**Hand-over after the visit: conical centrifuge tube**

The customer supplies urinalysis laboratories. They spin down small liquid samples, pour off the liquid and examine the deposit. They need a clear, open, single-use conical centrifuge tube, supplied unsterile. Volume is 10 million a year.

**Fits existing equipment**
- Rack and rotor holes are 16.3 to 17.5 mm in diameter, 85 mm deep and at 19.5 mm pitch. Nothing may be wider than 18 mm at the mouth.
- Holder floors are flat. Some have a rubber cushion, others are bare and hard.
- Some laboratories push in a plug cap they already buy. It needs a 14.55 mm bore, within 0.1 mm, gauged 1 mm below the mouth. It reaches 6 mm deep, and its flange stops on the mouth. Pushing it in takes up to 40 N.

**Use**
- Holds 12 mL with at least 6 mm free below the mouth.
- No longer than 115 mm. At least 15 mm must stand out of the hole for gloved fingers.
- The last 0.5 mL must stand at least 8 mm deep, so that a small deposit shows.
- A pipette or test strip 6 mm wide must get within 2 mm of the bottom.
- Volumes of 0.5, 1, 2.5, 5 and 10 mL must be readable from any side, within 5%.
- No more than 5 g empty, to limit waste.

**Spin**
- Swing-out rotors run at 1,500 × g at the tube's tip, at up to 190 mm radius. Samples weigh up to 1.2 g/mL. A full tube must not crack or leak, with or without a cushion.

**Environment**
- Watery samples, and an outside wipe with dilute bleach.
- Spun at room temperature, but may be stored or warmed at up to 55 °C. No autoclaving.

**Design reasoning**

## What the spin does to a full tube

The worst case for an open tube is 12 mL at 1.2 g/mL with the tip at 190 mm radius. Two loads follow.

- **Liquid pressure.** 1,500 × g at 190 mm means ω² = 1,500 × 9.81 / 0.19 = 77,450 s⁻². The liquid lies between 94 and 187 mm radius, so the pressure at the bottom is ½ × 1,200 × 77,450 × (0.187² − 0.094²) = 1.21 MPa. I design for 12.5 bar. It falls to nothing at the liquid surface.
- **Force on the seat.** Liquid and tube weigh 18.5 g. Their centre of mass is about 55 mm from the tip, where the field is 1,500 × 135 / 190 = 1,066 × g. The force is 0.0185 × 1,066 × 9.81 = 193 N.

The 40 N push of the plug cap is small beside this. A plug left in for the spin adds a little to both loads.

The tube could hang from its rim or stand on its tip. The rim may be 18 mm wide at most and the loosest hole is 17.5 mm, which leaves a ledge of 0.25 mm a side. So the tip carries the load. With the tip on the floor of an 85 mm hole, the underside of the rim stays 16.5 mm clear of the holder.

## Where the cone ends and the barrel begins

| Inside shape | Result | Verdict |
|---|---|---|
| One taper from mouth to the same tip | 12 mL and the free space need about 125 mm of length | too long; a tip wide enough to fit 115 mm leaves 0.5 mL only about 8 mm deep |
| Barrel over a pointed cone, 3 mm across at the floor | a 6 mm strip stops about 10 mm above the floor | fails the reach |
| Barrel over a blunt cone | 0.5 mL stands 9.2 mm deep; a 6 mm strip stops 1.1 mm above the floor | chosen |

The shoulder is 37 mm above the end of the tip. The cone opens at 4.4° a side, and the tip is about 10 mm across. The floor is a dome of 4.5 mm radius, rounded into the cone, so there is no corner to trap deposit. With this shape 12 mL stands at 95.9 mm. A length of 103 mm then leaves 7.1 mm free, and an inserted plug ends 1.1 mm above the liquid.

## A wall squeezed between plug and rack

At the mouth the neighbours nearly fix the wall. The plug wants a 14.55 mm bore and the tightest hole is 16.3 mm, which leaves 0.87 mm a side for wall and clearance together. I make the barrel 16.15 mm under the rim, so the wall is 0.8 mm. A 1.2 mm wall would bring the outside to 16.95 mm there and to 16.6 mm at the top of an 85 mm hole, too wide for the tighter ones.

The wall grows to 0.9 mm at the shoulder and stays so down the cone. The highest hoop stress is in the cone, about 12 mm up: 1.06 MPa × 4.75 / 0.9 = 5.6 MPa. Clear polystyrene breaks at 35 to 55 MPa.

| Material | For | Against |
|---|---|---|
| Glass | clear, resists solvents | 3.9 cm³ × 2.5 g/cm³ = 9.8 g, over the limit |
| Polypropylene | tougher, resists more solvents | hazy, so a faint deposit is harder to see |
| General-purpose polystyrene | clear, stiff, about 4 g | brittle, attacked by ketones, aromatics and chlorinated solvents |

The samples are watery and the tube is used once, so polystyrene wins.

## The tip on a bare floor

On a hard flat floor the contact is small. A bare dome of 7 mm radius would touch over a circle about 1.3 mm across (modulus 3.2 GPa), at a mean pressure near 140 MPa. I put a flat-ended pip in the middle, 2 mm across and 0.4 mm high. The pressure drops to 193 / 3.14 = 61 MPa if the tube stands upright on the whole end. In the loosest holes it can lean about 2.4° onto the pip's edge, and the stress there must be worked out before release. The pip also takes the moulding gate, whose stub must not stand proud; the model has no recess for it yet.

The pip tries to punch through the tip. Its root is 2.6 mm across, so the 2.6 mm tip sees 193 / (π × 2.6 × 2.6) = 9 MPa of mean shear. At the cone's 0.9 mm it would be 26 MPa.

Bending adds tension on the inside of the tip. At 1.8 mm thick I estimate 34 MPa on a hard floor, just under the lowest strength of the material. A brittle tip under a full sample needs a margin of about two, so I make it 2.6 mm: 34 × (1.8 / 2.6)² = 16 MPa, still to be tested. It remains the weakest point of the design. I accept that the tip cools last and holds up the cycle: cooling time grows with the square of the thickness, so the 10 s cycle of a 1.8 mm tip could reach 21 s. A rubber cushion spreads the load beyond the pip.

## A mouth that guides, stops and releases

A 30° lead-in, 1 mm deep, centres the plug and opens the mouth to 15.7 mm. On a plain barrel that would leave an edge of only 0.22 mm. A rim 17.5 mm across and 1.5 mm high restores the section, stiffens the mouth and stops the plug's flange. It also gives the mould a face to push on.

## Marks without ink

Printing would add an operation and an ink that must survive bleach. Raised rings come with the moulding and run all the way round. Their heights follow from the inside volume: 12.2, 18.6, 32.7, 50.6 and 83.5 mm.

The cavity leaves over the tip, so the outside must keep widening towards the mouth. On the cone each ring is a 0.07 mm step that runs out over 1.8 mm and keeps about 2° of draft. The barrel has too little taper for that. Its two rings are lines 0.02 mm high and 0.3 mm long, which the wall's shrinkage and give must let out of the cavity. They are faint, and no ring carries a number. Each needs one, repeated round the tube: engraved as low as the barrel rings if a trial shows that it releases and can be read, otherwise printed, with the extra operation and ink.

## One moulding, ten million times

| Piece | Count | Material | Process |
|---|---|---|---|
| Tube | 1 | PS medical, clear | injection moulding |

Twelve cavities at an estimated 21 s a cycle give about 2,060 tubes an hour, or about 4,900 hours a year. The process asks for these things:

- **Unsplit cavity.** A split one would leave a seam down each side, across the view of the sample. Unsplit, it needs draft all along: 0.45° a side on the barrel and 0.53° in the bore. A full 1° in the bore would take about 0.7 mL out of the barrel.
- **Gate in the pip.** Melt runs from the thick tip to the thin mouth, evenly round the core, and leaves no weld line. A gate on the rim would leave one and push the long core sideways.
- **Stripper ring on the rim.** The parting line is on the rim's widest line, 0.25 mm below the top and away from the bore.

There are no bought parts and there is no assembly. The mould fills and cools, the cavity leaves, and the ring pushes the tube off its core. Samples from each cavity are gauged, filled and spun before the tubes are bagged.

## Check against the brief

The model below still has unnumbered rings and no recess for the gate stub. Both hold up its release, as does the stress in a leaning tube, still to be worked out.

| Target | Verdict |
|---|---|
| Holes from 16.3 mm | met: 16.15 mm at the barrel's widest |
| 18 mm at the mouth, 19.5 mm pitch | met: 17.5 mm, with 2 mm between upright tubes; leaning tubes in the loosest holes can touch |
| Plug bore 14.55 mm | met as drawn at the gauge point; 14.46 mm at the plug's end; moulding spread to be tested |
| Plug push, 40 N | to be tested; over 12 mL the plug must be hollow underneath, or the trapped air pushes it back out; the customer has yet to confirm that it is |
| 12 mL with 6 mm free | met: 7.1 mm |
| Length 115 mm; 15 mm out of the hole | met: 103 mm; 18 mm |
| 0.5 mL at least 8 mm deep | met: 9.2 mm |
| 6 mm strip within 2 mm of the bottom | met: 1.1 mm |
| Marks within 5%, from any side | not met without numbers; accuracy to be tested, as is how well the barrel rings show |
| 5 g | met: about 4 g |
| Clear | met by the material |
| 1,500 × g on a cushion | wall stress 5.6 MPa; tip to be tested |
| 1,500 × g on a bare floor | about 16 MPa in the tip of an upright tube, a margin of about two; leaning tube to be worked out; both to be tested |
| Watery samples, dilute bleach | met by the material |
| 55 °C | met: polystyrene lasts at 65 °C |
| 10 million a year | met on the estimated 21 s cycle |

The tube cannot stand by itself and seals only with the plug.

design.py (build123d, millimetres) builds the pieces and their assembly, and ends with product, the parts list, where each made piece names the folder of its shop programs. Its other words: bodies: what moves as one, the first standing still; order: each copy with the way it comes from, and how far; tube: a soft hose that may be pinched shut; yearly: how many are made in a year; spec: the ratings, loads, sizes and flows of such a product.

FILE: design.py
import math

from build123d import *


# Outside; heights run from the end of the gate pip to the mouth
LENGTH = 103
BARREL_D = 16.15  # under the rim; goes into 16x100 rack and rotor holes, 16.3 to 17.5
SHOULDER_D = 15.14
SHOULDER_Z = 37
CONE_ANGLE = 4.4  # a side
CROWN_R = 7
KNUCKLE_R = 4
RIM_D = 17.5  # within the 18 of a 16x100 tube's cap
RIM_H = 1.5
RIM_DRAFT = 2
RIM_R = 0.25  # at its root and on both outer edges
PIP_D = 2  # the spinning tube stands on this end in a holder with no cushion; drawn flat
PIP_H = 0.4
PIP_DRAFT = 30

# Inside
BORE_D = 14.55  # seat of a plug cap for 16 mm tubes, held within 0.1
LEAD_H = 1  # lead-in for the plug
LEAD_ANGLE = 30
CONE_WALL = 0.9  # thins to 0.8 at the mouth
TIP_WALL = 2.6  # bears the spin load, up to 195 N, on the pip alone
FLOOR_R = 4.5  # blends the thick tip into the cone's wall

# Graduations: raised rings, engraved in the cavity; height, and run-out toward the mouth
MARKS_ML = (0.5, 1, 2.5, 5, 10)
CONE_MARK = (0.07, 1.8)  # keeps 2 degrees of draft
BARREL_MARK = (0.02, 0.3)  # a fine line that leaves the barrel its full draft, low enough to slip out of the cavity

# Handling: mm and N
GRIP_Z = 91
HOLE_DEPTH = 85  # of a rack or rotor insert
PLUG_DEPTH = 6  # of a plug cap, which does not come with the tube; open underneath, it ends 1.1 above 12 mL
PLUG_N = 25  # friction of the seated plug
AIR_N = 15  # back pressure of the air shut in over 12 mL and in the plug's hollow
EMPTY_N = 0.04
FULL_N = 0.16  # with 12 mL of water

RIM_Z = LENGTH - RIM_H
PARTING_Z = LENGTH - RIM_R  # the rim's widest line
MOUTH_D = BORE_D + 2 * LEAD_H * math.tan(math.radians(LEAD_ANGLE))


def tan(degrees):
    return math.tan(math.radians(degrees))


def outside_r(z):
    """Radius of the cone or the barrel at height z."""
    slope = tan(CONE_ANGLE) if z < SHOULDER_Z else (BARREL_D - SHOULDER_D) / 2 / (RIM_Z - SHOULDER_Z)
    return SHOULDER_D / 2 + slope * (z - SHOULDER_Z)


def half_section(tip_z, crown_r, wall, upper):
    """Crown, knuckle and cone, one wall inside the outer face, then on through the upper points."""
    with BuildSketch() as section:
        Polygon((0, 0), (outside_r(0) - wall, 0), (SHOULDER_D / 2 - wall, SHOULDER_Z), *upper, (0, LENGTH), align=None)
        with BuildSketch(mode=Mode.INTERSECT):
            with Locations((0, tip_z + crown_r)):
                Circle(crown_r)
                Rectangle(2 * RIM_D, LENGTH, align=(Align.CENTER, Align.MIN))
        fillet(section.vertices().sort_by(Axis.Y)[1], KNUCKLE_R - wall)
    return section.sketch


def bore_room():
    """The room inside the tube, up to the mouth."""
    mouth = [(BORE_D / 2, LENGTH - LEAD_H), (MOUTH_D / 2, LENGTH)]
    with BuildPart() as bore:
        with BuildSketch(Plane.XZ):
            add(half_section(PIP_H + TIP_WALL, FLOOR_R, CONE_WALL, mouth))
        revolve(axis=Axis.Z)
    return bore.part


def level(bore, ml):
    """The height to which so many millilitres fill the bore."""
    low, high = 0, LENGTH
    while high - low > 0.01:
        z = (low + high) / 2
        held = bore.split(Plane.XY.offset(z), Keep.BOTTOM).volume / 1000
        low, high = (z, high) if held < ml else (low, z)
    return round(z, 1)


def make_tube():
    bore = bore_room()
    levels = [level(bore, ml) for ml in MARKS_ML]
    rim = [(BARREL_D / 2, RIM_Z), (RIM_D / 2 - RIM_H * tan(RIM_DRAFT), RIM_Z), (RIM_D / 2, LENGTH)]
    with BuildPart() as tube:
        # Tip, cone, barrel and rim
        with BuildSketch(Plane.XZ) as outside:
            add(half_section(PIP_H, CROWN_R, 0, rim))
            fillet(outside.vertices().sort_by(Axis.X)[-3:], RIM_R)
        revolve(axis=Axis.Z)
        # Graduations
        with BuildSketch(Plane.XZ):
            for z in levels:
                height, run_out = CONE_MARK if z < SHOULDER_Z else BARREL_MARK
                low, high = z - height, z + run_out
                Polygon((0, low), (outside_r(low), low), (outside_r(z) + height, z), (outside_r(high), high), (0, high), align=None)
        revolve(axis=Axis.Z)
        # Gate pip
        with BuildSketch():
            Circle(PIP_D / 2)
        extrude(amount=TIP_WALL, taper=-PIP_DRAFT)
        # Bore
        add(bore, mode=Mode.SUBTRACT)
    return tube.part


LEAN = math.degrees(math.atan((RIM_D - SHOULDER_D) / 2 / (PARTING_Z - SHOULDER_Z)))
LYING = Rot(0, 90 - LEAN, 0) * Pos(-SHOULDER_D / 2, 0, -SHOULDER_Z)

if __name__ == "__main__":
    tube = make_tube()
    assembly = Compound(children=[
        LYING * tube,  # Tube-1
    ])


def act(name, mate, by, curve):
    """One move of the hand, with the tube gripped on its barrel under the rim."""
    return {"act": name, "mate": mate, "from": curve[0][0], "to": curve[-1][0], "grip": "Tube-1",
            "at": list((LYING * Pos(0, 0, GRIP_Z)).position), "by": by, "curve": curve, "source": "worked"}


PLUG = ["hollow polyethylene plug, open underneath, 0.4 over the bore", "back pressure"]

product = {
    "name": "Conical centrifuge tube, 16 x 100 mm, 12 mL",
    "yearly": 10_000_000,
    "pieces": {"Tube": {"folder": "tube", "material": "PS medical", "finish": "clear"}},  # general-purpose crystal polystyrene for labware
    "bodies": {"tube": ["Tube-1"]},
    "order": [{"put": ["Tube-1"]}],
    "spec": {
        "size": [LENGTH, RIM_D, RIM_D],
        "grams": 4,
        "mates": [["Tube-1", "16x100"]],
        "wetted": ["Tube-1"],
        "meets": ["water", "bleach"],
        "range_c": [20, 55],
        "rcf": 1500,
        "loads": [{"in": "Tube-1", "bar": 12.5}],  # 12 mL at 1.2 g/mL and 1,500 x g in a large swing-out rotor, radius 190: so much at the tip, none at the open mouth
        "acts": [
            act("lift", "bench", ["weight"], [[0, 0], [1, EMPTY_N], [50, EMPTY_N]]),
            act("tube into rack hole", "16x100 hole", ["weight"], [[HOLE_DEPTH, -EMPTY_N], [1, -EMPTY_N], [0, 0]]),
            act("push cap", "plug cap", PLUG, [[0, 0], [LEAD_H, 15], [PLUG_DEPTH - 0.2, PLUG_N + AIR_N], [PLUG_DEPTH, 40]]),
            act("tube into rotor hole", "16x100 hole", ["weight", "liquid"], [[HOLE_DEPTH, -FULL_N], [1, -FULL_N], [0, 0]]),
            act("tube from hole", "16x100 hole", ["weight", "liquid"], [[0, 0], [1, FULL_N], [HOLE_DEPTH, FULL_N]]),
            act("pull cap", "plug cap", PLUG, [[PLUG_DEPTH, 0], [PLUG_DEPTH - 0.2, PLUG_N - AIR_N], [LEAD_H, 5], [0, 0]]),
            # Degrees of tilt against the weight in the hand, its small torque left out
            act("tilt and pour off", "waste beaker", ["weight", "liquid"], [[0, FULL_N], [45, FULL_N], [95, EMPTY_N], [120, EMPTY_N]]),
        ],
    },
}
